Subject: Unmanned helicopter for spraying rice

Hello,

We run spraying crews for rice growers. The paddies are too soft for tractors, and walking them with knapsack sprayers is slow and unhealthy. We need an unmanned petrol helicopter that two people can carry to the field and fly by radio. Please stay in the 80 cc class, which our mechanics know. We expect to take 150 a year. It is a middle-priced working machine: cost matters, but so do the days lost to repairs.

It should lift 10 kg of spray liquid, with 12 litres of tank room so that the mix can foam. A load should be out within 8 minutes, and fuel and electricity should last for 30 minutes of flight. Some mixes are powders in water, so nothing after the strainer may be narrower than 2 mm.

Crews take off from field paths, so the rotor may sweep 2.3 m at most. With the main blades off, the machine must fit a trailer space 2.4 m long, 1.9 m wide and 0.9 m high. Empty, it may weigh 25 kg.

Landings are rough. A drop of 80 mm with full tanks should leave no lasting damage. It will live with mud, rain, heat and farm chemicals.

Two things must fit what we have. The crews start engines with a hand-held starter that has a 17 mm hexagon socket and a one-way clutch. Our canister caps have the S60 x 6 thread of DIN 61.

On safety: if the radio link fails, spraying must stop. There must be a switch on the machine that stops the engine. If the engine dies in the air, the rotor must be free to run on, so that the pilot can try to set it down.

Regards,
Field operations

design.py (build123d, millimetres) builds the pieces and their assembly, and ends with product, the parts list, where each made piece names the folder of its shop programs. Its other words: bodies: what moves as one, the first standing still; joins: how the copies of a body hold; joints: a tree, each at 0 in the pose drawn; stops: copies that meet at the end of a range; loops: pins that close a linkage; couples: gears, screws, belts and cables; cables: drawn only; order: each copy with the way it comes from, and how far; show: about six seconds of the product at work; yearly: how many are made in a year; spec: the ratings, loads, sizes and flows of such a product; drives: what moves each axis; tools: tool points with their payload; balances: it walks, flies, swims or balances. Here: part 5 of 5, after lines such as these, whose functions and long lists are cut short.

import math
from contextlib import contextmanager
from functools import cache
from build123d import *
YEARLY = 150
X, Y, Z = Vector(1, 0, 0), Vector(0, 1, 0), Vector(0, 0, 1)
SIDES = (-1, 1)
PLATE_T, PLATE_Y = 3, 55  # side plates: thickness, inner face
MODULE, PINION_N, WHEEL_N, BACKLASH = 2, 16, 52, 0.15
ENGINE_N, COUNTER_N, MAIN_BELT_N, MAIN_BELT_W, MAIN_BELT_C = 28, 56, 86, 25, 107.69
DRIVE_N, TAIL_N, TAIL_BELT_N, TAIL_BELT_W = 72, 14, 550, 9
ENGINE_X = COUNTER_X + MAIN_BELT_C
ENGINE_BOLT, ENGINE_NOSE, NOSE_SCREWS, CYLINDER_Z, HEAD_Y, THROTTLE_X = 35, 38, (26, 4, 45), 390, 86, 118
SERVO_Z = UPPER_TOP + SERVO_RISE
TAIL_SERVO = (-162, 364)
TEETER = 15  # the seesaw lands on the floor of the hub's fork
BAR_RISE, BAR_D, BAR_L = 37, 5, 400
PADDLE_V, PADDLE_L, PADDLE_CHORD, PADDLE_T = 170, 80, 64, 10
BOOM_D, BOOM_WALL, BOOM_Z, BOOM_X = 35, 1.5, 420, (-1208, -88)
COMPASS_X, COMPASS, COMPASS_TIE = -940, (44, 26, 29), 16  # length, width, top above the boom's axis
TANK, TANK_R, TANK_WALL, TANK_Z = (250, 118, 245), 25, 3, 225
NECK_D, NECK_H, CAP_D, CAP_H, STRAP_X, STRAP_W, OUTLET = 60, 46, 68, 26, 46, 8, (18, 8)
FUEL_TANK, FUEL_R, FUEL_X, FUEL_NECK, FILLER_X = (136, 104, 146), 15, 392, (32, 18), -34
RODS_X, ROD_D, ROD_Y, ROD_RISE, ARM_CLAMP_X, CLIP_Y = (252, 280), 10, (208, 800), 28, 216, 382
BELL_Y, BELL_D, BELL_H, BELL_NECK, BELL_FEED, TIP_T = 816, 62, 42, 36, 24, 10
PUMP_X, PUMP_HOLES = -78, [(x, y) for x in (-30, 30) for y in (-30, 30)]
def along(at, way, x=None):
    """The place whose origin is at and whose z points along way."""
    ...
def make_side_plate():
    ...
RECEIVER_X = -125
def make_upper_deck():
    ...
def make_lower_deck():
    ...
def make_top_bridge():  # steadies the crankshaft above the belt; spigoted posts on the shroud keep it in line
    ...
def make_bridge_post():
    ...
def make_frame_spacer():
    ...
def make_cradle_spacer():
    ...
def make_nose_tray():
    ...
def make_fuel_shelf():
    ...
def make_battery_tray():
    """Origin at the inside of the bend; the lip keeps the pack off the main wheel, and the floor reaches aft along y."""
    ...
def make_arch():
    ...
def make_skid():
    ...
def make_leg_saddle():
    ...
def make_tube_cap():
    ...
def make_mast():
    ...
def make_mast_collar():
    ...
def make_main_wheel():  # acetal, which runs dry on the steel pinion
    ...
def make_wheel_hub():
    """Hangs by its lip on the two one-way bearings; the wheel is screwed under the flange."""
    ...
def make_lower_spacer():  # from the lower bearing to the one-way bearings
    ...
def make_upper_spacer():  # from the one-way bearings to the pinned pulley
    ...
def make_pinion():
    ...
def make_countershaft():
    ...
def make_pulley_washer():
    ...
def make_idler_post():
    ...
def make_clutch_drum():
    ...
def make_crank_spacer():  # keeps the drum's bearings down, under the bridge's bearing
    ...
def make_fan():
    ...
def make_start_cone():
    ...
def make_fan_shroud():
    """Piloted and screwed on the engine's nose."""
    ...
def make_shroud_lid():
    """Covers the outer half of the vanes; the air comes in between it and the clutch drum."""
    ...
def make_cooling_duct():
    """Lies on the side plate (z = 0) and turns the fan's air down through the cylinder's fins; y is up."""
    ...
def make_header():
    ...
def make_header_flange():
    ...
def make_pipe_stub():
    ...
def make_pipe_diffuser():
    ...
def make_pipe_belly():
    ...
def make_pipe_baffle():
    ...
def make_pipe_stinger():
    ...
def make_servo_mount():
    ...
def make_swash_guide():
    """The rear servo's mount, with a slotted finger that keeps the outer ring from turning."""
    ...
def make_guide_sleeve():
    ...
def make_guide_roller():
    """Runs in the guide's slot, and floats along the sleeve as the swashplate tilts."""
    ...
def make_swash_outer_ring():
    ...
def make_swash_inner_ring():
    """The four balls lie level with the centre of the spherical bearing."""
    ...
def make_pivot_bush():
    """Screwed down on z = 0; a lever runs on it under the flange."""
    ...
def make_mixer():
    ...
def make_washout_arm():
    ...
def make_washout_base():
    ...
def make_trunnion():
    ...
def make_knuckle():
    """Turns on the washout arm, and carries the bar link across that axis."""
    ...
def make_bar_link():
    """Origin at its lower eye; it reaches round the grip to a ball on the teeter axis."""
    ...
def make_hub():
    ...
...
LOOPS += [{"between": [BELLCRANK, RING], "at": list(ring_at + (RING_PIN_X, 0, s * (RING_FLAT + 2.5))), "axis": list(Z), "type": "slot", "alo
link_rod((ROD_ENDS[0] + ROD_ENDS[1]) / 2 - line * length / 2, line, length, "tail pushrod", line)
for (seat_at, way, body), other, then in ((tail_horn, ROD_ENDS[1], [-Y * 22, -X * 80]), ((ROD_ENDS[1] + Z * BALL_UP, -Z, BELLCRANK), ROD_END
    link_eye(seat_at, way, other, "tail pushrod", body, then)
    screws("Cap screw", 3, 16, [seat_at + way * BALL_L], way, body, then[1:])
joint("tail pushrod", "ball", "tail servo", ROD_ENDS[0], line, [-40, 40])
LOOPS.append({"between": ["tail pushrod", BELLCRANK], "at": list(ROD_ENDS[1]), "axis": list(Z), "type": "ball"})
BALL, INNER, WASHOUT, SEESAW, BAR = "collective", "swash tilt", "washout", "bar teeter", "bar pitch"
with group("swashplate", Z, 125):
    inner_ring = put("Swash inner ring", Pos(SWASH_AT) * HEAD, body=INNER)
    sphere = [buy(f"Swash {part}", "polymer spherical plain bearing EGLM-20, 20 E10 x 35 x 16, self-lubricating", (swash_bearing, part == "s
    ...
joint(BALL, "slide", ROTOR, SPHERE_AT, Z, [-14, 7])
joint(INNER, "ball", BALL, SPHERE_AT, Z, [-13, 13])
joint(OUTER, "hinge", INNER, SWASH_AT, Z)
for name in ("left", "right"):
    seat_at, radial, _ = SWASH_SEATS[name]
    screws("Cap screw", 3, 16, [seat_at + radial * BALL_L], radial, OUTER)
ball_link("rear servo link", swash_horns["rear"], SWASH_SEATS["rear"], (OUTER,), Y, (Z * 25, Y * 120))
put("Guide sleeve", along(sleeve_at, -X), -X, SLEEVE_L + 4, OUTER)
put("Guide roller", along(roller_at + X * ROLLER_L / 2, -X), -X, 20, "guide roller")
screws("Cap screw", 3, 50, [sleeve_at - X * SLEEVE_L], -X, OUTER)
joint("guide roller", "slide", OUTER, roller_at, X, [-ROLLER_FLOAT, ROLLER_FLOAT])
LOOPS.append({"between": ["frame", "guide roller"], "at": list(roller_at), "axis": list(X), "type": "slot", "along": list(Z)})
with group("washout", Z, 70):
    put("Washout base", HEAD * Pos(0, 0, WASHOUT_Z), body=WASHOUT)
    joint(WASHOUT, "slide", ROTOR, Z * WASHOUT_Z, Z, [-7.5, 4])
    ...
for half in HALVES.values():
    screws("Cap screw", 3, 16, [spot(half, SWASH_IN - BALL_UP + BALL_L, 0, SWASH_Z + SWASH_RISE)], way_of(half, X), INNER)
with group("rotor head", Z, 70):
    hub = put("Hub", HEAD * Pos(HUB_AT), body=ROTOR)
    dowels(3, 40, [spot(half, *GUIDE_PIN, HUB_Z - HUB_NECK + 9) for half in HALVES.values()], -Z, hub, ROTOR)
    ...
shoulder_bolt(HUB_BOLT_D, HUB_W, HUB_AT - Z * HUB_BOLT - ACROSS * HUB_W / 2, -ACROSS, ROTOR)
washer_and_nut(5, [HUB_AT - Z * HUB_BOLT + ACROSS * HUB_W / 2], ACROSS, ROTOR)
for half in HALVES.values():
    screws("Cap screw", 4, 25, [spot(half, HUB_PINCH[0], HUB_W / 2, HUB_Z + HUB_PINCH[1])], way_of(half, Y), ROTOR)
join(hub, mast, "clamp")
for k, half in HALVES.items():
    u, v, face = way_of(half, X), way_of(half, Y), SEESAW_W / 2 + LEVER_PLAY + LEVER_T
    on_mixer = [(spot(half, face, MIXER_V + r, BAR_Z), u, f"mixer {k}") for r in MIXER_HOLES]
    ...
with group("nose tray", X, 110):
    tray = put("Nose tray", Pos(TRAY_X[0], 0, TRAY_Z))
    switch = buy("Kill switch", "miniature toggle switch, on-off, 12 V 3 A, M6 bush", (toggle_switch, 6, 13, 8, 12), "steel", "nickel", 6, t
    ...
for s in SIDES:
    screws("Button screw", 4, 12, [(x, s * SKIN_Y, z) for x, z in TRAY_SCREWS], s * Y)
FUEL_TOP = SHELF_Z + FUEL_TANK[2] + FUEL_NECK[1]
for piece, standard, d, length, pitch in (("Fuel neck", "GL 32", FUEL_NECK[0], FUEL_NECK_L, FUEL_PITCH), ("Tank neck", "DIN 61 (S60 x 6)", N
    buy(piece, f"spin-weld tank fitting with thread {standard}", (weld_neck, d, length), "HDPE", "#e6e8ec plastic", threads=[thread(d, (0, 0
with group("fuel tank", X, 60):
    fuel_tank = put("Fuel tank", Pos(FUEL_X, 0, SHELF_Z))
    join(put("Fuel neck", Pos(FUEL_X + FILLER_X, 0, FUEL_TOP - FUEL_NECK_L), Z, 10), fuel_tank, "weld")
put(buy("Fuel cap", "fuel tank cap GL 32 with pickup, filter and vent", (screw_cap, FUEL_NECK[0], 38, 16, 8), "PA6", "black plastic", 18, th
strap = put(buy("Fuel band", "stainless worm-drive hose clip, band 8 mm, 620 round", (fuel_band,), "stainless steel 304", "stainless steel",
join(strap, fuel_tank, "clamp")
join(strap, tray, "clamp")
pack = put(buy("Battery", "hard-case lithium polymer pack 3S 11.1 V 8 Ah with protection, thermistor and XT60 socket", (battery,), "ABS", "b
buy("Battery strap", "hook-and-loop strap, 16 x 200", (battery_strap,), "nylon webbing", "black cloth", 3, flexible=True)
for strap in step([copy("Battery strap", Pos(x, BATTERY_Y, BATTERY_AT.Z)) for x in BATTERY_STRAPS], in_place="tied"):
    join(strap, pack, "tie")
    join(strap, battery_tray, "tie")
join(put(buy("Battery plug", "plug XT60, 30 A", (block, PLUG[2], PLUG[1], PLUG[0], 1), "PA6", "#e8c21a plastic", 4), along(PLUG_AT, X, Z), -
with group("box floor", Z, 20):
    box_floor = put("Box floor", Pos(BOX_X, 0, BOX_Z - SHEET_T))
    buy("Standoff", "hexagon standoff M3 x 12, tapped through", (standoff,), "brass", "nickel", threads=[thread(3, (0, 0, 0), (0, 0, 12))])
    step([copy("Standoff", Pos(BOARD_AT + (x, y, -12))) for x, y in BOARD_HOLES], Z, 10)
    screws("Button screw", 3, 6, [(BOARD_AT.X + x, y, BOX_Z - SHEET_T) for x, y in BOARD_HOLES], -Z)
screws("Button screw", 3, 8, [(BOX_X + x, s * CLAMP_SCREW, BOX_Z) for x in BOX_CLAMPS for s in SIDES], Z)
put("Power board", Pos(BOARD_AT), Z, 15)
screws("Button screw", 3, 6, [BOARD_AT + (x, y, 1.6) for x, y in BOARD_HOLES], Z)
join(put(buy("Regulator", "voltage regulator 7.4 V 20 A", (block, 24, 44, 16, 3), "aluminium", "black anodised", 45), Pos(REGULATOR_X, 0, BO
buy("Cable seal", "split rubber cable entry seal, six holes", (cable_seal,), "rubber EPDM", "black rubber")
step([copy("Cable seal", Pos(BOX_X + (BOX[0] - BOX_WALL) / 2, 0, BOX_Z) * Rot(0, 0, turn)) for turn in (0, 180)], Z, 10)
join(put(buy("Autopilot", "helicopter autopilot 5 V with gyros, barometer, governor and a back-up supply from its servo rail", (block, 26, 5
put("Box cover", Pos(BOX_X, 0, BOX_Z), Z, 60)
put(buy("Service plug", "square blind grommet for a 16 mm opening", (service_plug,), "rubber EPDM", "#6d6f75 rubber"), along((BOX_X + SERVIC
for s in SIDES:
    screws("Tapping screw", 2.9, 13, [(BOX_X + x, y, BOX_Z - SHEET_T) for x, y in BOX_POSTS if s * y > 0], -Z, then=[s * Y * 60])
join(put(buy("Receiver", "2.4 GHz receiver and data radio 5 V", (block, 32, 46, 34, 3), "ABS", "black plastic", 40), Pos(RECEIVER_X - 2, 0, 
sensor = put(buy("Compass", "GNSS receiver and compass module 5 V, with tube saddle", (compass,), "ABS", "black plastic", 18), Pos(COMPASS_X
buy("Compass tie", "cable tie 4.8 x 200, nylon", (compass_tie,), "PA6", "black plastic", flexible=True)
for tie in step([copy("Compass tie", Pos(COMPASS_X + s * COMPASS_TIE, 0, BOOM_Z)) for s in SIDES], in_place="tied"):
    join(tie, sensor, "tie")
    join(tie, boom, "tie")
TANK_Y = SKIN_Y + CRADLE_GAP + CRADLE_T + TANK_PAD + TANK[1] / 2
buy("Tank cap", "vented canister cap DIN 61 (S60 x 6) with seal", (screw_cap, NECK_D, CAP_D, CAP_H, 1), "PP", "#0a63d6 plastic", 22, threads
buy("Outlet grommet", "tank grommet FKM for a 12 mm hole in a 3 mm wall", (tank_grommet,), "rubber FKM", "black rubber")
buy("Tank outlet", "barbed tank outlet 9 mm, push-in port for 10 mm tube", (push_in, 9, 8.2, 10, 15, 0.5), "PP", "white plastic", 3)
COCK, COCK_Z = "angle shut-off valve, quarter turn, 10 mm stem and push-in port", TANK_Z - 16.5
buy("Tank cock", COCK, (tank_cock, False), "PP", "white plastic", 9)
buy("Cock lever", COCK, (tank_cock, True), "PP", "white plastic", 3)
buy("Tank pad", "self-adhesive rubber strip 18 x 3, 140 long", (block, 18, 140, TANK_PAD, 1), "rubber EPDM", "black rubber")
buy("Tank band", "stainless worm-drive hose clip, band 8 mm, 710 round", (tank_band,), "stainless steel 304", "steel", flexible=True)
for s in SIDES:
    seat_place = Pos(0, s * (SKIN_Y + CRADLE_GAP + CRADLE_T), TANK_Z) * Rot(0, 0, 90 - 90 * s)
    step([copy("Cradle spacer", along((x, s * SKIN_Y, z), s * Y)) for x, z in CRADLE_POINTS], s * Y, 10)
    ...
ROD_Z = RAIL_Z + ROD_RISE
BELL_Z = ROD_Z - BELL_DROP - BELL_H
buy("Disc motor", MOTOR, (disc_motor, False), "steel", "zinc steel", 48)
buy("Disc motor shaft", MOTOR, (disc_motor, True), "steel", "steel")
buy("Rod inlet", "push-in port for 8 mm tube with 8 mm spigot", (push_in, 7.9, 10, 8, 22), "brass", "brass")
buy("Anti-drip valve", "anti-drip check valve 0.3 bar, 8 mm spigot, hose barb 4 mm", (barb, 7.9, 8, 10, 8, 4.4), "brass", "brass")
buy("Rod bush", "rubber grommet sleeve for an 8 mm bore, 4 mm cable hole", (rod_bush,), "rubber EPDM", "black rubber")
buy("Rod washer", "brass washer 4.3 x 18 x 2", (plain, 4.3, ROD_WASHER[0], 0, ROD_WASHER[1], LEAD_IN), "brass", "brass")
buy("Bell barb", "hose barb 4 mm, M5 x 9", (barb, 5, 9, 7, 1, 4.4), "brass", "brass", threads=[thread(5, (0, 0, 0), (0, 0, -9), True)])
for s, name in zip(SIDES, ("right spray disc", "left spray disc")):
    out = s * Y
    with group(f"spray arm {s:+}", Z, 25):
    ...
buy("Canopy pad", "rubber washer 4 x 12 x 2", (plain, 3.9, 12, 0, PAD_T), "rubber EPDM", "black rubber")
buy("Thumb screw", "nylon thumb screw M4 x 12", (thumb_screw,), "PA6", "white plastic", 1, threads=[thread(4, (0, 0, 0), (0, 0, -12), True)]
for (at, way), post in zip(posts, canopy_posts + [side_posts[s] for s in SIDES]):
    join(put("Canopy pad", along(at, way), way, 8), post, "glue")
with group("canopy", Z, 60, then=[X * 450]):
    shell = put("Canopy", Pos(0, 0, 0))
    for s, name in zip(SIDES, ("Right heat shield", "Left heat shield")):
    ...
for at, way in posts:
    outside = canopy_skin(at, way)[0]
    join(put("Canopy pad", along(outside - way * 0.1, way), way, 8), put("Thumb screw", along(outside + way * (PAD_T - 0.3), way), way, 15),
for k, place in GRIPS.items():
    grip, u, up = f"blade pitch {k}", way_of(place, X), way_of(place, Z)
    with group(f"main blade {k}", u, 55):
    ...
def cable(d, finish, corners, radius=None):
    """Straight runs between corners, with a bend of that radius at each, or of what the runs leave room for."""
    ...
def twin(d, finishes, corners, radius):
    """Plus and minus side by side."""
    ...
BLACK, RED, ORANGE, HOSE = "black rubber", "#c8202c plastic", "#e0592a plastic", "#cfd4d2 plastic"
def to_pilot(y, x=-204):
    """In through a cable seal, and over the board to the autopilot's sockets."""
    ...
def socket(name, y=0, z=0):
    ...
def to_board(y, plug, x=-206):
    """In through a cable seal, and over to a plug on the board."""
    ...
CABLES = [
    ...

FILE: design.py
    cable(4, BLACK, [(ENGINE_X + 33, -8, 402), (240, -14, 402), (240, -22, 292), (282, -22, 292)]),  # crank sensor
    cable(4, "#d8c23a plastic", [(FUEL_X + FILLER_X, 0, FUEL_TOP + 12), (FUEL_X + FILLER_X, 0, FUEL_TOP + 34), (312, 0, 528), (278, 10, 476), (252, 0, 400), (252, 0, 304), (ENGINE_X + 27, 0, 304)], 20),  # fuel line
    *twin(2.2, (ORANGE, BLACK), [(PUMP_X - 66, -8, 307), (-170, -30, 307), (-176, -44, 350), (-186, -44, 430), *to_board(-8.5, socket("pump"), -200)], 20),  # pump
    cable(2.5, BLACK, [(-29.3, 58, SERVO_Z), (-100, 58, SERVO_Z), (-170, 30, 496), *to_pilot(LEAD_YS[0])]),  # left servo
    cable(2.5, BLACK, [(-29.3, -58, SERVO_Z), (-100, -58, SERVO_Z), (-170, -40, 496), *to_pilot(-LEAD_YS[2])]),  # right servo
    cable(2.5, BLACK, [(-92.3, -24, SERVO_Z), (-102, -24, SERVO_Z), (-118, -31, SERVO_Z), (-160, -31, SERVO_Z), *to_pilot(-LEAD_YS[1])]),  # rear servo
    cable(2.5, BLACK, [(TAIL_SERVO[0], PLATE_Y + 22, TAIL_SERVO[1] + 10.1), (TAIL_SERVO[0], PLATE_Y + 22, 430), (-186, 34, 470), *to_pilot(LEAD_YS[2])]),  # tail servo
    cable(2.5, BLACK, [(THROTTLE_X + 10.1, -16, 313), (146, -16, 313), (146, 34, 300), (60, 44, 300), (-140, 44, 300), (-172, 27, 304), (-174, 24, 338), (-196, 22, 360), (-196, 24, 456), *to_pilot(LEAD_YS[1])]),  # throttle servo
    cable(3, ORANGE, [(RECEIVER_X - 18, -9, 500), (-176, -9, 500), *to_pilot(-LEAD_YS[0])]),  # receiver
    cable(3, BLACK, [(RECEIVER_X - 18, -20, 514), (-172, -22, 514), *to_pilot(-LEAD_YS[3], -208)]),  # data radio
    cable(3, BLACK, [(COMPASS_X + COMPASS[0] / 2, 6, BOOM_Z + 23), (COMPASS_X + 45, 6, BOOM_Z + 23), lead_eyes[2] - X * 30, *lead_eyes[1::-1], (-232, lead_eyes[0].Y, lead_eyes[0].Z), (-210, 30, 440), (-208, 28, 466),
                     *to_pilot(LEAD_YS[3], -210)], 10),  # compass, along the boom
    cable(1.2, "white plastic", [(RECEIVER_X - 18, 16, 512), (-190, 16, 512), (-184, 40, 560)], 20),  # aerial
]
HOSE_LOOP = [(192, 84, 252), (172, 140, 224), (226, 142, 204), (296, 132, 208), (RODS_X[1], 140, ROD_Z)]
buy("Hose tie", "cable tie 3.6 x 100, nylon", (plain, 8.1, 10.4, -1.8, 1.8), "PA6", "#f59a23 plastic", flexible=True)
for s in SIDES:
    side = lambda corners: [(x, s * y, z) for x, y, z in corners]
    feed = Vector(RODS_MID, BELL_Y, BELL_Z) + FEED_AT + FEED_WAY * 11
    delivery = cable(8, HOSE, side([(-14, 11, 249), (200, 11, 249), *HOSE_LOOP, (RODS_X[1], ROD_Y[0] - 22, ROD_Z)]), 34)
    step([copy("Hose tie", along(*delivery["through"][k][1:])) for k in (-11, -7, -4)], in_place="tied")
    CABLES += [
        cable(5, BLACK, side([(ENGINE_X - 33, HEAD_Y + 12, CYLINDER_Z - 6.5), (ENGINE_X - 33, HEAD_Y + 12, 340), (214, 84, 314), (226, 42, 314)]) + [(244, 14 * s - 26, 282), (282, 14 * s - 26, 282)], 24),  # plug lead
        cable(10, HOSE, side([(OUTLET[0] + COCK_REACH, TANK_Y, COCK_Z - COCK_DROP), (60, TANK_Y, COCK_Z - COCK_DROP), (98, 150, 164), (144, 128, 186), (192, 108, 232), (196, 24, 236), (164, 11, 200), (110, 11, 208), (30, 11, 228),
                              (-42, 11, 228)]), 42),  # suction, well over the exhaust
        delivery,
        cable(6, HOSE, side([(RODS_X[1], ROD_Y[1] + 18, ROD_Z), (RODS_X[1], ROD_Y[1] + 24, ROD_Z), feed + FEED_WAY * (ROD_Z - feed.Z) / FEED_WAY.Z, feed]), 20),  # rod to disc
        *twin(1.4, (RED, BLACK), side([(RODS_MID, BELL_Y, BELL_Z + MOTOR_L), (RODS_MID, BELL_Y, ROD_Z + 6), (RODS_MID - 4, BELL_Y + 22, ROD_Z + 10), (RODS_X[0] - 8, BELL_Y + 20, ROD_Z + 2), (RODS_X[0], ROD_Y[1] + 8, ROD_Z),
                            (RODS_X[0], 170, ROD_Z), (284, 144, 200), (224, 150, 198), (168, 148, 222), (184, 84, 252), (188, 30, 256), (140, 30, 270), (110, 30, 270)])
              + [(70, 29 + s, 270), (-186, 29 + s, 270), (-192, 24 + s, 300), (-202, 22 + s, 340), (-202, 22 + s, 440), *to_board(8.5 + 0.8 * s, socket("discs", 0.8 * s), -208)], 10),  # disc motor
    ]


def bought(piece):
    """Every copy of a bought piece."""
    shape, *sizes = SHAPES[piece]
    return [place * shape(*sizes) for place in PLACES[piece]]


if __name__ == "__main__":
    assembly = Compound(children=[
        *[place * make_lower_deck() for place in PLACES["Lower deck"]],  # Lower deck
        *[place * make_servo_mount() for place in PLACES["Servo mount"]],  # Servo mount
        *[place * make_battery_tray() for place in PLACES["Battery tray"]],  # Battery tray
        *[place * make_countershaft() for place in PLACES["Countershaft"]],  # Countershaft
        *[place * make_pinion() for place in PLACES["Pinion"]],  # Pinion
        *[place * make_lower_spacer() for place in PLACES["Lower spacer"]],  # Lower spacer
        *[place * make_mast() for place in PLACES["Mast"]],  # Mast
        *[place * make_upper_spacer() for place in PLACES["Upper spacer"]],  # Upper spacer
        *[place * make_wheel_hub() for place in PLACES["Wheel hub"]],  # Wheel hub
        *[place * make_main_wheel() for place in PLACES["Main wheel"]],  # Main wheel
        *[place * make_mast_collar() for place in PLACES["Mast collar"]],  # Mast collar
        *[place * make_fan_shroud() for place in PLACES["Fan shroud"]],  # Fan shroud
        *[place * make_fan() for place in PLACES["Fan"]],  # Fan
        *[place * make_shroud_lid() for place in PLACES["Shroud lid"]],  # Shroud lid
        *[place * make_clutch_drum() for place in PLACES["Clutch drum"]],  # Clutch drum
        *[place * make_upper_deck() for place in PLACES["Upper deck"]],  # Upper deck
        *[place * make_idler_post() for place in PLACES["Idler post"]],  # Idler post
        *[place * make_swash_guide() for place in PLACES["Swash guide"]],  # Swash guide
        *[place * make_pulley_washer() for place in PLACES["Pulley washer"]],  # Pulley washer
        *[place * make_crank_spacer() for place in PLACES["Crank spacer"]],  # Crank spacer
        *[place * make_bridge_post() for place in PLACES["Bridge post"]],  # Bridge post
        *[place * make_top_bridge() for place in PLACES["Top bridge"]],  # Top bridge
        *[place * make_top_post() for place in PLACES["Top post"]],  # Top post
        *[place * make_start_cone() for place in PLACES["Start cone"]],  # Start cone
        *[place * make_side_plate() for place in PLACES["Side plate"]],  # Side plate
        *[place * make_leg_saddle() for place in PLACES["Leg saddle"]],  # Leg saddle
        *[place * make_side_post() for place in PLACES["Side post"]],  # Side post

        *[place * make_frame_spacer() for place in PLACES["Frame spacer"]],  # Frame spacer
        *[place * make_boom_saddle() for place in PLACES["Boom saddle"]],  # Boom saddle
        *[place * make_cooling_duct() for place in PLACES["Cooling duct"]],  # Cooling duct
        *[place * make_arch() for place in PLACES["Arch"]],  # Arch
        *[place * make_skid() for place in PLACES["Skid"]],  # Skid
        *[place * make_tube_cap() for place in PLACES["Tube cap"]],  # Tube cap
        *[place * make_header_flange() for place in PLACES["Header flange"]],  # Header flange
        *[place * make_header() for place in PLACES["Header"]],  # Header
        *[place * make_pipe_stub() for place in PLACES["Pipe stub"]],  # Pipe stub
        *[place * make_pipe_diffuser() for place in PLACES["Pipe diffuser"]],  # Pipe diffuser
        *[place * make_pipe_belly() for place in PLACES["Pipe belly"]],  # Pipe belly
        *[place * make_pipe_baffle() for place in PLACES["Pipe baffle"]],  # Pipe baffle
        *[place * make_pipe_stinger() for place in PLACES["Pipe stinger"]],  # Pipe stinger
        *[place * make_boom() for place in PLACES["Boom"]],  # Boom
        *[place * make_boom_clamp() for place in PLACES["Boom clamp"]],  # Boom clamp
        *[place * make_rod_guide() for place in PLACES["Rod guide"]],  # Rod guide
        *[place * make_boom_band() for place in PLACES["Boom band"]],  # Boom band
        *[place * make_boom_cap() for place in PLACES["Boom cap"]],  # Boom cap
        *[place * make_strut() for place in PLACES["Strut"]],  # Strut
        *[place * make_tail_case() for place in PLACES["Tail case"]],  # Tail case
        *[place * make_tail_guard() for place in PLACES["Tail guard"]],  # Tail guard
        *[place * make_tail_shaft() for place in PLACES["Tail shaft"]],  # Tail shaft
        *[place * make_tail_cheek() for place in PLACES["Tail cheek"]],  # Tail cheek
        *[place * make_tail_post() for place in PLACES["Tail post"]],  # Tail post
        *[place * make_crank_bracket() for place in PLACES["Crank bracket"]],  # Crank bracket
        *[place * make_tail_slider() for place in PLACES["Tail slider"]],  # Tail slider
        *[place * make_slider_ring() for place in PLACES["Slider ring"]],  # Slider ring
        *[place * make_tail_yoke() for place in PLACES["Tail yoke"]],  # Tail yoke
        *[place * make_bellcrank() for place in PLACES["Bellcrank"]],  # Bellcrank
        *[place * make_slider_fork() for place in PLACES["Slider fork"]],  # Slider fork
        *[place * make_pivot_bush() for place in PLACES["Pivot bush"]],  # Pivot bush
        *[place * make_tail_hub() for place in PLACES["Tail hub"]],  # Tail hub
        *[place * make_tail_grip() for place in PLACES["Tail grip"]],  # Tail grip
        *[place * make_tail_link() for place in PLACES["Tail link"]],  # Tail link
        *[place * make_tail_blade() for place in PLACES["Tail blade"]],  # Tail blade
        *[place * make_swash_inner_ring() for place in PLACES["Swash inner ring"]],  # Swash inner ring
        *[place * make_swash_outer_ring() for place in PLACES["Swash outer ring"]],  # Swash outer ring
        *[place * make_guide_sleeve() for place in PLACES["Guide sleeve"]],  # Guide sleeve
        *[place * make_guide_roller() for place in PLACES["Guide roller"]],  # Guide roller
        *[place * make_washout_base() for place in PLACES["Washout base"]],  # Washout base
        *[place * make_washout_arm() for place in PLACES["Washout arm"]],  # Washout arm
        *[place * make_knuckle() for place in PLACES["Knuckle"]],  # Knuckle
        *[place * make_trunnion() for place in PLACES["Trunnion"]],  # Trunnion
        *[place * make_hub() for place in PLACES["Hub"]],  # Hub
        *[place * make_spindle() for place in PLACES["Spindle"]],  # Spindle
        *[place * make_main_grip() for place in PLACES["Main grip"]],  # Main grip
        *[place * make_pitch_arm() for place in PLACES["Pitch arm"]],  # Pitch arm
        *[place * make_thrust_cap() for place in PLACES["Thrust cap"]],  # Thrust cap
        *[place * make_seesaw() for place in PLACES["Seesaw"]],  # Seesaw
        *[place * make_stabiliser_bar() for place in PLACES["Stabiliser bar"]],  # Stabiliser bar
        *[place * make_mixer() for place in PLACES["Mixer"]],  # Mixer
        *[place * make_bar_arm() for place in PLACES["Bar arm"]],  # Bar arm
        *[place * make_paddle() for place in PLACES["Paddle"]],  # Paddle
        *[place * make_bar_link() for place in PLACES["Bar link"]],  # Bar link
        *[place * make_nose_tray() for place in PLACES["Nose tray"]],  # Nose tray
        *[place * make_fuel_shelf() for place in PLACES["Fuel shelf"]],  # Fuel shelf
        *[place * make_fuel_tank() for place in PLACES["Fuel tank"]],  # Fuel tank
        *[place * make_box_floor() for place in PLACES["Box floor"]],  # Box floor
        *[place * make_power_board() for place in PLACES["Power board"]],  # Power board
        *[place * make_box_cover() for place in PLACES["Box cover"]],  # Box cover
        *[place * make_cradle_spacer() for place in PLACES["Cradle spacer"]],  # Cradle spacer
        *[place * make_tank_cradle() for place in PLACES["Tank cradle"]],  # Tank cradle
        *[place * make_spray_tank() for place in PLACES["Spray tank"]],  # Spray tank
        *[place * make_spray_bracket() for place in PLACES["Spray bracket"]],  # Spray bracket
        *[place * make_spray_rod() for place in PLACES["Spray rod"]],  # Spray rod
        *[place * make_rod_clip() for place in PLACES["Rod clip"]],  # Rod clip
        *[place * make_nozzle_bell() for place in PLACES["Nozzle bell"]],  # Nozzle bell
        *[place * make_spray_disc() for place in PLACES["Spray disc"]],  # Spray disc
        *[place * make_tip_bracket() for place in PLACES["Tip bracket"]],  # Tip bracket
        *[place * make_arm_cap() for place in PLACES["Arm cap"]],  # Arm cap
        *[place * make_canopy() for place in PLACES["Canopy"]],  # Canopy
        *[place * make_main_blade() for place in PLACES["Main blade"]],  # Main blade
        *[place * make_nose_weight() for place in PLACES["Nose weight"]],  # Nose weight
        *[place * make_root_plate() for place in PLACES["Root plate"]],  # Root plate
        *bought("Anti-drip valve"),  # Anti-drip valve
        *bought("Autopilot"),  # Autopilot
        *bought("Battery"),  # Battery
        *bought("Battery plug"),  # Battery plug
        *bought("Battery strap"),  # Battery strap
        *bought("Bearing 6001 inner"),  # Bearing 6001 inner
        *bought("Bearing 6001 outer"),  # Bearing 6001 outer
        *bought("Bearing 6004 inner"),  # Bearing 6004 inner
        *bought("Bearing 6004 outer"),  # Bearing 6004 outer
        *bought("Bearing 6800 inner"),  # Bearing 6800 inner
        *bought("Bearing 6800 outer"),  # Bearing 6800 outer
        *bought("Bearing 6808 inner"),  # Bearing 6808 inner
        *bought("Bearing 6808 outer"),  # Bearing 6808 outer
        *bought("Bearing 685 inner"),  # Bearing 685 inner
        *bought("Bearing 685 outer"),  # Bearing 685 outer
        *bought("Bearing 688 inner"),  # Bearing 688 inner
        *bought("Bearing 688 outer"),  # Bearing 688 outer
        *bought("Bearing 6900 inner"),  # Bearing 6900 inner
        *bought("Bearing 6900 outer"),  # Bearing 6900 outer
        *bought("Bearing 698 inner"),  # Bearing 698 inner
        *bought("Bearing 698 outer"),  # Bearing 698 outer
        *bought("Bell barb"),  # Bell barb
        *bought("Button screw 3x10"),  # Button screw 3x10
        *bought("Button screw 3x12"),  # Button screw 3x12
        *bought("Button screw 3x6"),  # Button screw 3x6
        *bought("Button screw 3x8"),  # Button screw 3x8
        *bought("Button screw 4x10"),  # Button screw 4x10
        *bought("Button screw 4x12"),  # Button screw 4x12
        *bought("Button screw 4x16"),  # Button screw 4x16
        *bought("Button screw 4x20"),  # Button screw 4x20
        *bought("Button screw 4x30"),  # Button screw 4x30
        *bought("Button screw 4x35"),  # Button screw 4x35
        *bought("Button screw 4x6"),  # Button screw 4x6
        *bought("Cable clip"),  # Cable clip
        *bought("Cable seal"),  # Cable seal
        *bought("Canopy pad"),  # Canopy pad
        *bought("Cap screw 3x14"),  # Cap screw 3x14
        *bought("Cap screw 3x16"),  # Cap screw 3x16
        *bought("Cap screw 3x18"),  # Cap screw 3x18
        *bought("Cap screw 3x20"),  # Cap screw 3x20
        *bought("Cap screw 3x25"),  # Cap screw 3x25
        *bought("Cap screw 3x50"),  # Cap screw 3x50
        *bought("Cap screw 4x12"),  # Cap screw 4x12
        *bought("Cap screw 4x16"),  # Cap screw 4x16
        *bought("Cap screw 4x25"),  # Cap screw 4x25
        *bought("Cap screw 4x35"),  # Cap screw 4x35
        *bought("Cap screw 4x40"),  # Cap screw 4x40
        *bought("Cap screw 5x10"),  # Cap screw 5x10
        *bought("Cap screw 5x100"),  # Cap screw 5x100
        *bought("Cap screw 5x20"),  # Cap screw 5x20
        *bought("Cap screw 5x25"),  # Cap screw 5x25
        *bought("Cap screw 6x16"),  # Cap screw 6x16
        *bought("Clinch nut"),  # Clinch nut
        *bought("Clutch"),  # Clutch
        *bought("Cock lever"),  # Cock lever
        *bought("Compass"),  # Compass
        *bought("Compass tie"),  # Compass tie
        *bought("Countershaft pulley"),  # Countershaft pulley
        *bought("Countersunk screw 3x8"),  # Countersunk screw 3x8
        *bought("Coupler clip"),  # Coupler clip
        *bought("Crankshaft"),  # Crankshaft
        *bought("Damper"),  # Damper
        *bought("Delivery tee"),  # Delivery tee
        *bought("Disc motor"),  # Disc motor
        *bought("Disc motor shaft"),  # Disc motor shaft
        *bought("Dowel 3x40"),  # Dowel 3x40
        *bought("Dowel 4x10"),  # Dowel 4x10
        *bought("Dowel 5x12"),  # Dowel 5x12
        *bought("Drum key"),  # Drum key
        *bought("Engine"),  # Engine
        *bought("Engine pulley"),  # Engine pulley
        *bought("Exhaust coupler"),  # Exhaust coupler
        *bought("Exhaust gasket"),  # Exhaust gasket
        *bought("Exhaust wrap"),  # Exhaust wrap
        *bought("Fuel band"),  # Fuel band
        *bought("Fuel cap"),  # Fuel cap
        *bought("Fuel neck"),  # Fuel neck
        *bought("Fuse holder"),  # Fuse holder
        *bought("Grommet"),  # Grommet
        *bought("Hose tie"),  # Hose tie
        *bought("Hub key"),  # Hub key
        *bought("Idler hub"),  # Idler hub
        *bought("Idler roller"),  # Idler roller
        *bought("Ignition"),  # Ignition
        *bought("Jam nut M5"),  # Jam nut M5
        *bought("Key"),  # Key
        *bought("Kill switch"),  # Kill switch
        *bought("Left heat shield"),  # Left heat shield
        *bought("Link ball"),  # Link ball
        *bought("Link end"),  # Link end
        *bought("Link rod 132"),  # Link rod 132
        *bought("Link rod 16"),  # Link rod 16
        *bought("Link rod 19"),  # Link rod 19
        *bought("Link rod 24"),  # Link rod 24
        *bought("Link rod 33"),  # Link rod 33
        *bought("Link rod 39"),  # Link rod 39
        *bought("Lock nut M3"),  # Lock nut M3
        *bought("Lock nut M4"),  # Lock nut M4
        *bought("Lock nut M5"),  # Lock nut M5
        *bought("Lock nut M6"),  # Lock nut M6
        *bought("Main belt"),  # Main belt
        *bought("Mast key"),  # Mast key
        *bought("Master switch"),  # Master switch
        *bought("One-way bearing"),  # One-way bearing
        *bought("Outlet grommet"),  # Outlet grommet
        *bought("Panel nut"),  # Panel nut
        *bought("Pipe hanger"),  # Pipe hanger
        *bought("Plug cap"),  # Plug cap
        *bought("Pump"),  # Pump
        *bought("Receiver"),  # Receiver
        *bought("Regulator"),  # Regulator
        *bought("Right heat shield"),  # Right heat shield
        *bought("Rod bush"),  # Rod bush
        *bought("Rod inlet"),  # Rod inlet
        *bought("Rod washer"),  # Rod washer
        *bought("Service plug"),  # Service plug
        *bought("Servo"),  # Servo
        *bought("Servo horn"),  # Servo horn
        *bought("Set screw 3x4"),  # Set screw 3x4
        *bought("Set screw 3x6"),  # Set screw 3x6
        *bought("Set screw 4x4"),  # Set screw 4x4
        *bought("Set screw 4x5"),  # Set screw 4x5
        *bought("Set screw 5x6"),  # Set screw 5x6
        *bought("Shim 12x18"),  # Shim 12x18
        *bought("Shim 5x8"),  # Shim 5x8
        *bought("Shim 8x11"),  # Shim 8x11
        *bought("Shoulder screw 6x20"),  # Shoulder screw 6x20
        *bought("Shoulder screw 6x30"),  # Shoulder screw 6x30
        *bought("Shoulder screw 8x40"),  # Shoulder screw 8x40
        *bought("Skid plug"),  # Skid plug
        *bought("Snap ring SB 52"),  # Snap ring SB 52
        *bought("Snap ring SW 40"),  # Snap ring SW 40
        *bought("Spring pin 4x20"),  # Spring pin 4x20
        *bought("Spring pin 5x28"),  # Spring pin 5x28
        *bought("Standoff"),  # Standoff
        *bought("Strainer"),  # Strainer
        *bought("Strut end"),  # Strut end
        *bought("Swash ball"),  # Swash ball
        *bought("Swash socket"),  # Swash socket
        *bought("Switch nut"),  # Switch nut
        *bought("Tail belt"),  # Tail belt
        *bought("Tail drive pulley"),  # Tail drive pulley
        *bought("Tail pulley"),  # Tail pulley
        *bought("Tail pushrod"),  # Tail pushrod
        *bought("Tank band"),  # Tank band
        *bought("Tank cap"),  # Tank cap
        *bought("Tank cock"),  # Tank cock
        *bought("Tank neck"),  # Tank neck
        *bought("Tank outlet"),  # Tank outlet
        *bought("Tank pad"),  # Tank pad
        *bought("Tapping screw 2.9x13"),  # Tapping screw 2.9x13
        *bought("Throttle lever"),  # Throttle lever
        *bought("Thrust 51101 balls"),  # Thrust 51101 balls
        *bought("Thrust 51101 housing washer"),  # Thrust 51101 housing washer
        *bought("Thrust 51101 shaft washer"),  # Thrust 51101 shaft washer
        *bought("Thrust 51104 balls"),  # Thrust 51104 balls
        *bought("Thrust 51104 housing washer"),  # Thrust 51104 housing washer
        *bought("Thrust 51104 shaft washer"),  # Thrust 51104 shaft washer
        *bought("Thrust F8-16M housing washer"),  # Thrust F8-16M housing washer
        *bought("Thrust F8-16M shaft washer"),  # Thrust F8-16M shaft washer
        *bought("Thumb screw"),  # Thumb screw
        *bought("Washer M3"),  # Washer M3
        *bought("Washer M4"),  # Washer M4
        *bought("Washer M5"),  # Washer M5
        *bought("Washer M6"),  # Washer M6
        *bought("Washer M8"),  # Washer M8
    ])

ALUMINIUM, STRONG, SHEET = "aluminium 6061-T6", "aluminium 7075-T6", "aluminium 5052-H32"
MADE = {
    (ALUMINIUM, "aluminium"): ["Side plate", "Upper deck", "Lower deck", "Top bridge", "Frame spacer", "Cradle spacer", "Idler post", "Top post", "Side post", "Tail post", "Leg saddle", "Tube cap", "Arch", "Skid",
                               "Pipe stub", "Pipe diffuser", "Pipe belly", "Pipe baffle", "Pipe stinger", "Boom", "Boom saddle", "Boom cap", "Boom clamp", "Strut", "Tail case", "Tail cheek",
                               "Fan", "Fan shroud", "Bridge post", "Crank bracket", "Slider ring", "Spray bracket", "Arm cap", "Rod clip", "Servo mount", "Swash guide", "Pulley washer", "Mast collar", "Lower spacer", "Upper spacer", "Crank spacer"],
    (ALUMINIUM, "black anodised"): ["Spray rod", "Root plate"],
    (ALUMINIUM, "#d99a2b anodised"): ["Tip bracket"],
    (STRONG, "aluminium"): ["Wheel hub", "Hub", "Pitch arm", "Seesaw", "Mixer", "Bar arm", "Washout base", "Washout arm", "Trunnion", "Swash inner ring", "Swash outer ring",
                            "Knuckle", "Bar link", "Tail yoke", "Tail link", "Bellcrank", "Slider fork", "Tail guard"],
    (STRONG, "black anodised"): ["Main grip", "Tail grip"],
    (SHEET, "aluminium"): ["Nose tray", "Fuel shelf", "Battery tray", "Tank cradle", "Box floor", "Shroud lid"],
    ("hardened shaft steel", "chrome"): ["Mast", "Tail shaft", "Spindle"],
    ("alloy steel 42CrMo4", "zinc steel"): ["Countershaft", "Thrust cap", "Tail hub", "Clutch drum", "Start cone"],
    ("alloy steel 42CrMo4", "blackened steel"): ["Pinion"],
    ("stainless steel 304", "stainless steel"): ["Stabiliser bar", "Header", "Header flange"],
    ("phosphor bronze", "bronze"): ["Pivot bush", "Tail slider", "Guide sleeve"],
    ("acetal (POM)", "black plastic"): ["Paddle", "Guide roller"],
    ("acetal (POM)", "white plastic"): ["Main wheel"],
    ("phenolic laminate", "black plastic"): ["Tail blade"],
    ("acetal (POM)", "#e8203a plastic"): ["Nozzle bell", "Spray disc"],
    ("brass C360", "brass"): ["Nose weight"],
    ("ash", "black paint"): ["Main blade"],
    ("PA6-GF30", "#45464b plastic"): ["Cooling duct"],
    ("ASA", "#f59a23 plastic"): ["Rod guide", "Boom band"],
    ("ASA", "#c4c5c8 plastic"): ["Box cover"],
    ("HDPE", "#e6e8ec plastic"): ["Spray tank", "Fuel tank"],
    ("ABS", "white paint"): ["Canopy"],
    ("FR4", "#1f6b3a plastic"): ["Power board"],
}
PIECES = {name: {"folder": name.lower().replace(" ", "_"), "material": material, "finish": finish} for (material, finish), names in MADE.items() for name in names}
PIECES["Stabiliser bar"]["threads"] = [thread(5, (0, 0, s * BAR_L / 2), (0, 0, s * (PADDLE_V - 5)), True) for s in SIDES]
PIECES["Paddle"]["threads"] = [thread(5, (0, 0, 0), (BAR_L / 2 - PADDLE_V + 1, 0, 0))]

REDUCTION = WHEEL_N / PINION_N * COUNTER_N / ENGINE_N  # 6.5 to 1: 8,800 rpm at the engine are 1,350 at the rotor and 6,960 at the tail
EFFICIENCY = 0.95  # of belt and wheels

# At 33.9 kg it hovers on 9.3 degrees of pitch and 3.5 kW. Full or empty, the centre of mass stays within 17 of the mast.
# The tail then gives 20 N at 11.5 degrees; at 18 degrees it gives 36 N, where the rated torque takes 32.
product = {
    "name": "Crop-spraying helicopter",
    "yearly": YEARLY,
    "pieces": {**PIECES, **BOUGHT},
    "bodies": BODIES,
    "joins": JOINS,
    "joints": JOINTS,
    "loops": LOOPS,
    "stops": [{"joint": SEESAW, "at": s * TEETER, "between": [seesaw, hub]} for s in SIDES],
    "couples": [
        {"follows": COUNTER, "drive": ROTOR, "ratio": WHEEL_N / PINION_N, "between": [pinion, wheel]},
        {"follows": DRUM, "drive": COUNTER, "between": [small_pulley, big_pulley], "belt": first_belt},
        {"follows": CRANK, "drive": DRUM, "ratio": 1, "between": [clutch, drum], "friction": True},
        {"follows": TAIL, "drive": ROTOR, "ratio": DRIVE_N / TAIL_N, "between": [tail_wheel, tail_drive], "belt": second_belt},
    ],
    "drives": [{"joint": ROTOR, "by": [engine, crank], "rated": round(6.5 * REDUCTION * EFFICIENCY), "peak": round(7 * REDUCTION * EFFICIENCY), "speed": 8100}, *DRIVES],
    "tools": [{"on": f"Tank cradle-{k}", "at": [0, s * TANK_Y, TANK_Z + TANK[2] / 2], "payload_kg": 5} for k, s in enumerate(SIDES, 1)],
    "balances": True,
    "cables": CABLES,
    "order": STEPS[0],
    "show": [
        {"move": {"throttle servo": 35, ROTOR: 180}, "seconds": 1},
        {"move": {"left servo": 40, "right servo": -40, "rear servo": -40, "tail servo": -34, ROTOR: 540}, "seconds": 1.5},
        {"move": {"left servo": 42, "right servo": -30, "rear servo": -8, "tail servo": 18, ROTOR: 1080, "right spray disc": 720, "left spray disc": 720}, "seconds": 2},
        {"move": {"left servo": 0, "right servo": 0, "rear servo": 0, "tail servo": 0, "throttle servo": 0, ROTOR: 1440, "right spray disc": 1440, "left spray disc": 1440}, "seconds": 1.5},
    ],
    "spec": {
        "grams": 22600,
        "volts": 11.1,
        "flows": [  # the right side's passages between the hoses: tank and rod
            {"of": "water", "bar": 0, "in": [0, -TANK_Y, TANK_Z + TANK[2]], "out": [OUTLET[0] + COCK_REACH - 3, -TANK_Y, COCK_Z - COCK_DROP], "open": {"right cock": 0}, "shut": {"right cock": 90}, "bore": 6},
            {"of": "water", "bar": 1, "in": [RODS_X[1], 20 - ROD_Y[0], ROD_Z], "out": [RODS_X[1], -ROD_Y[1] - 16, ROD_Z], "bore": 2},
        ],
    },
}
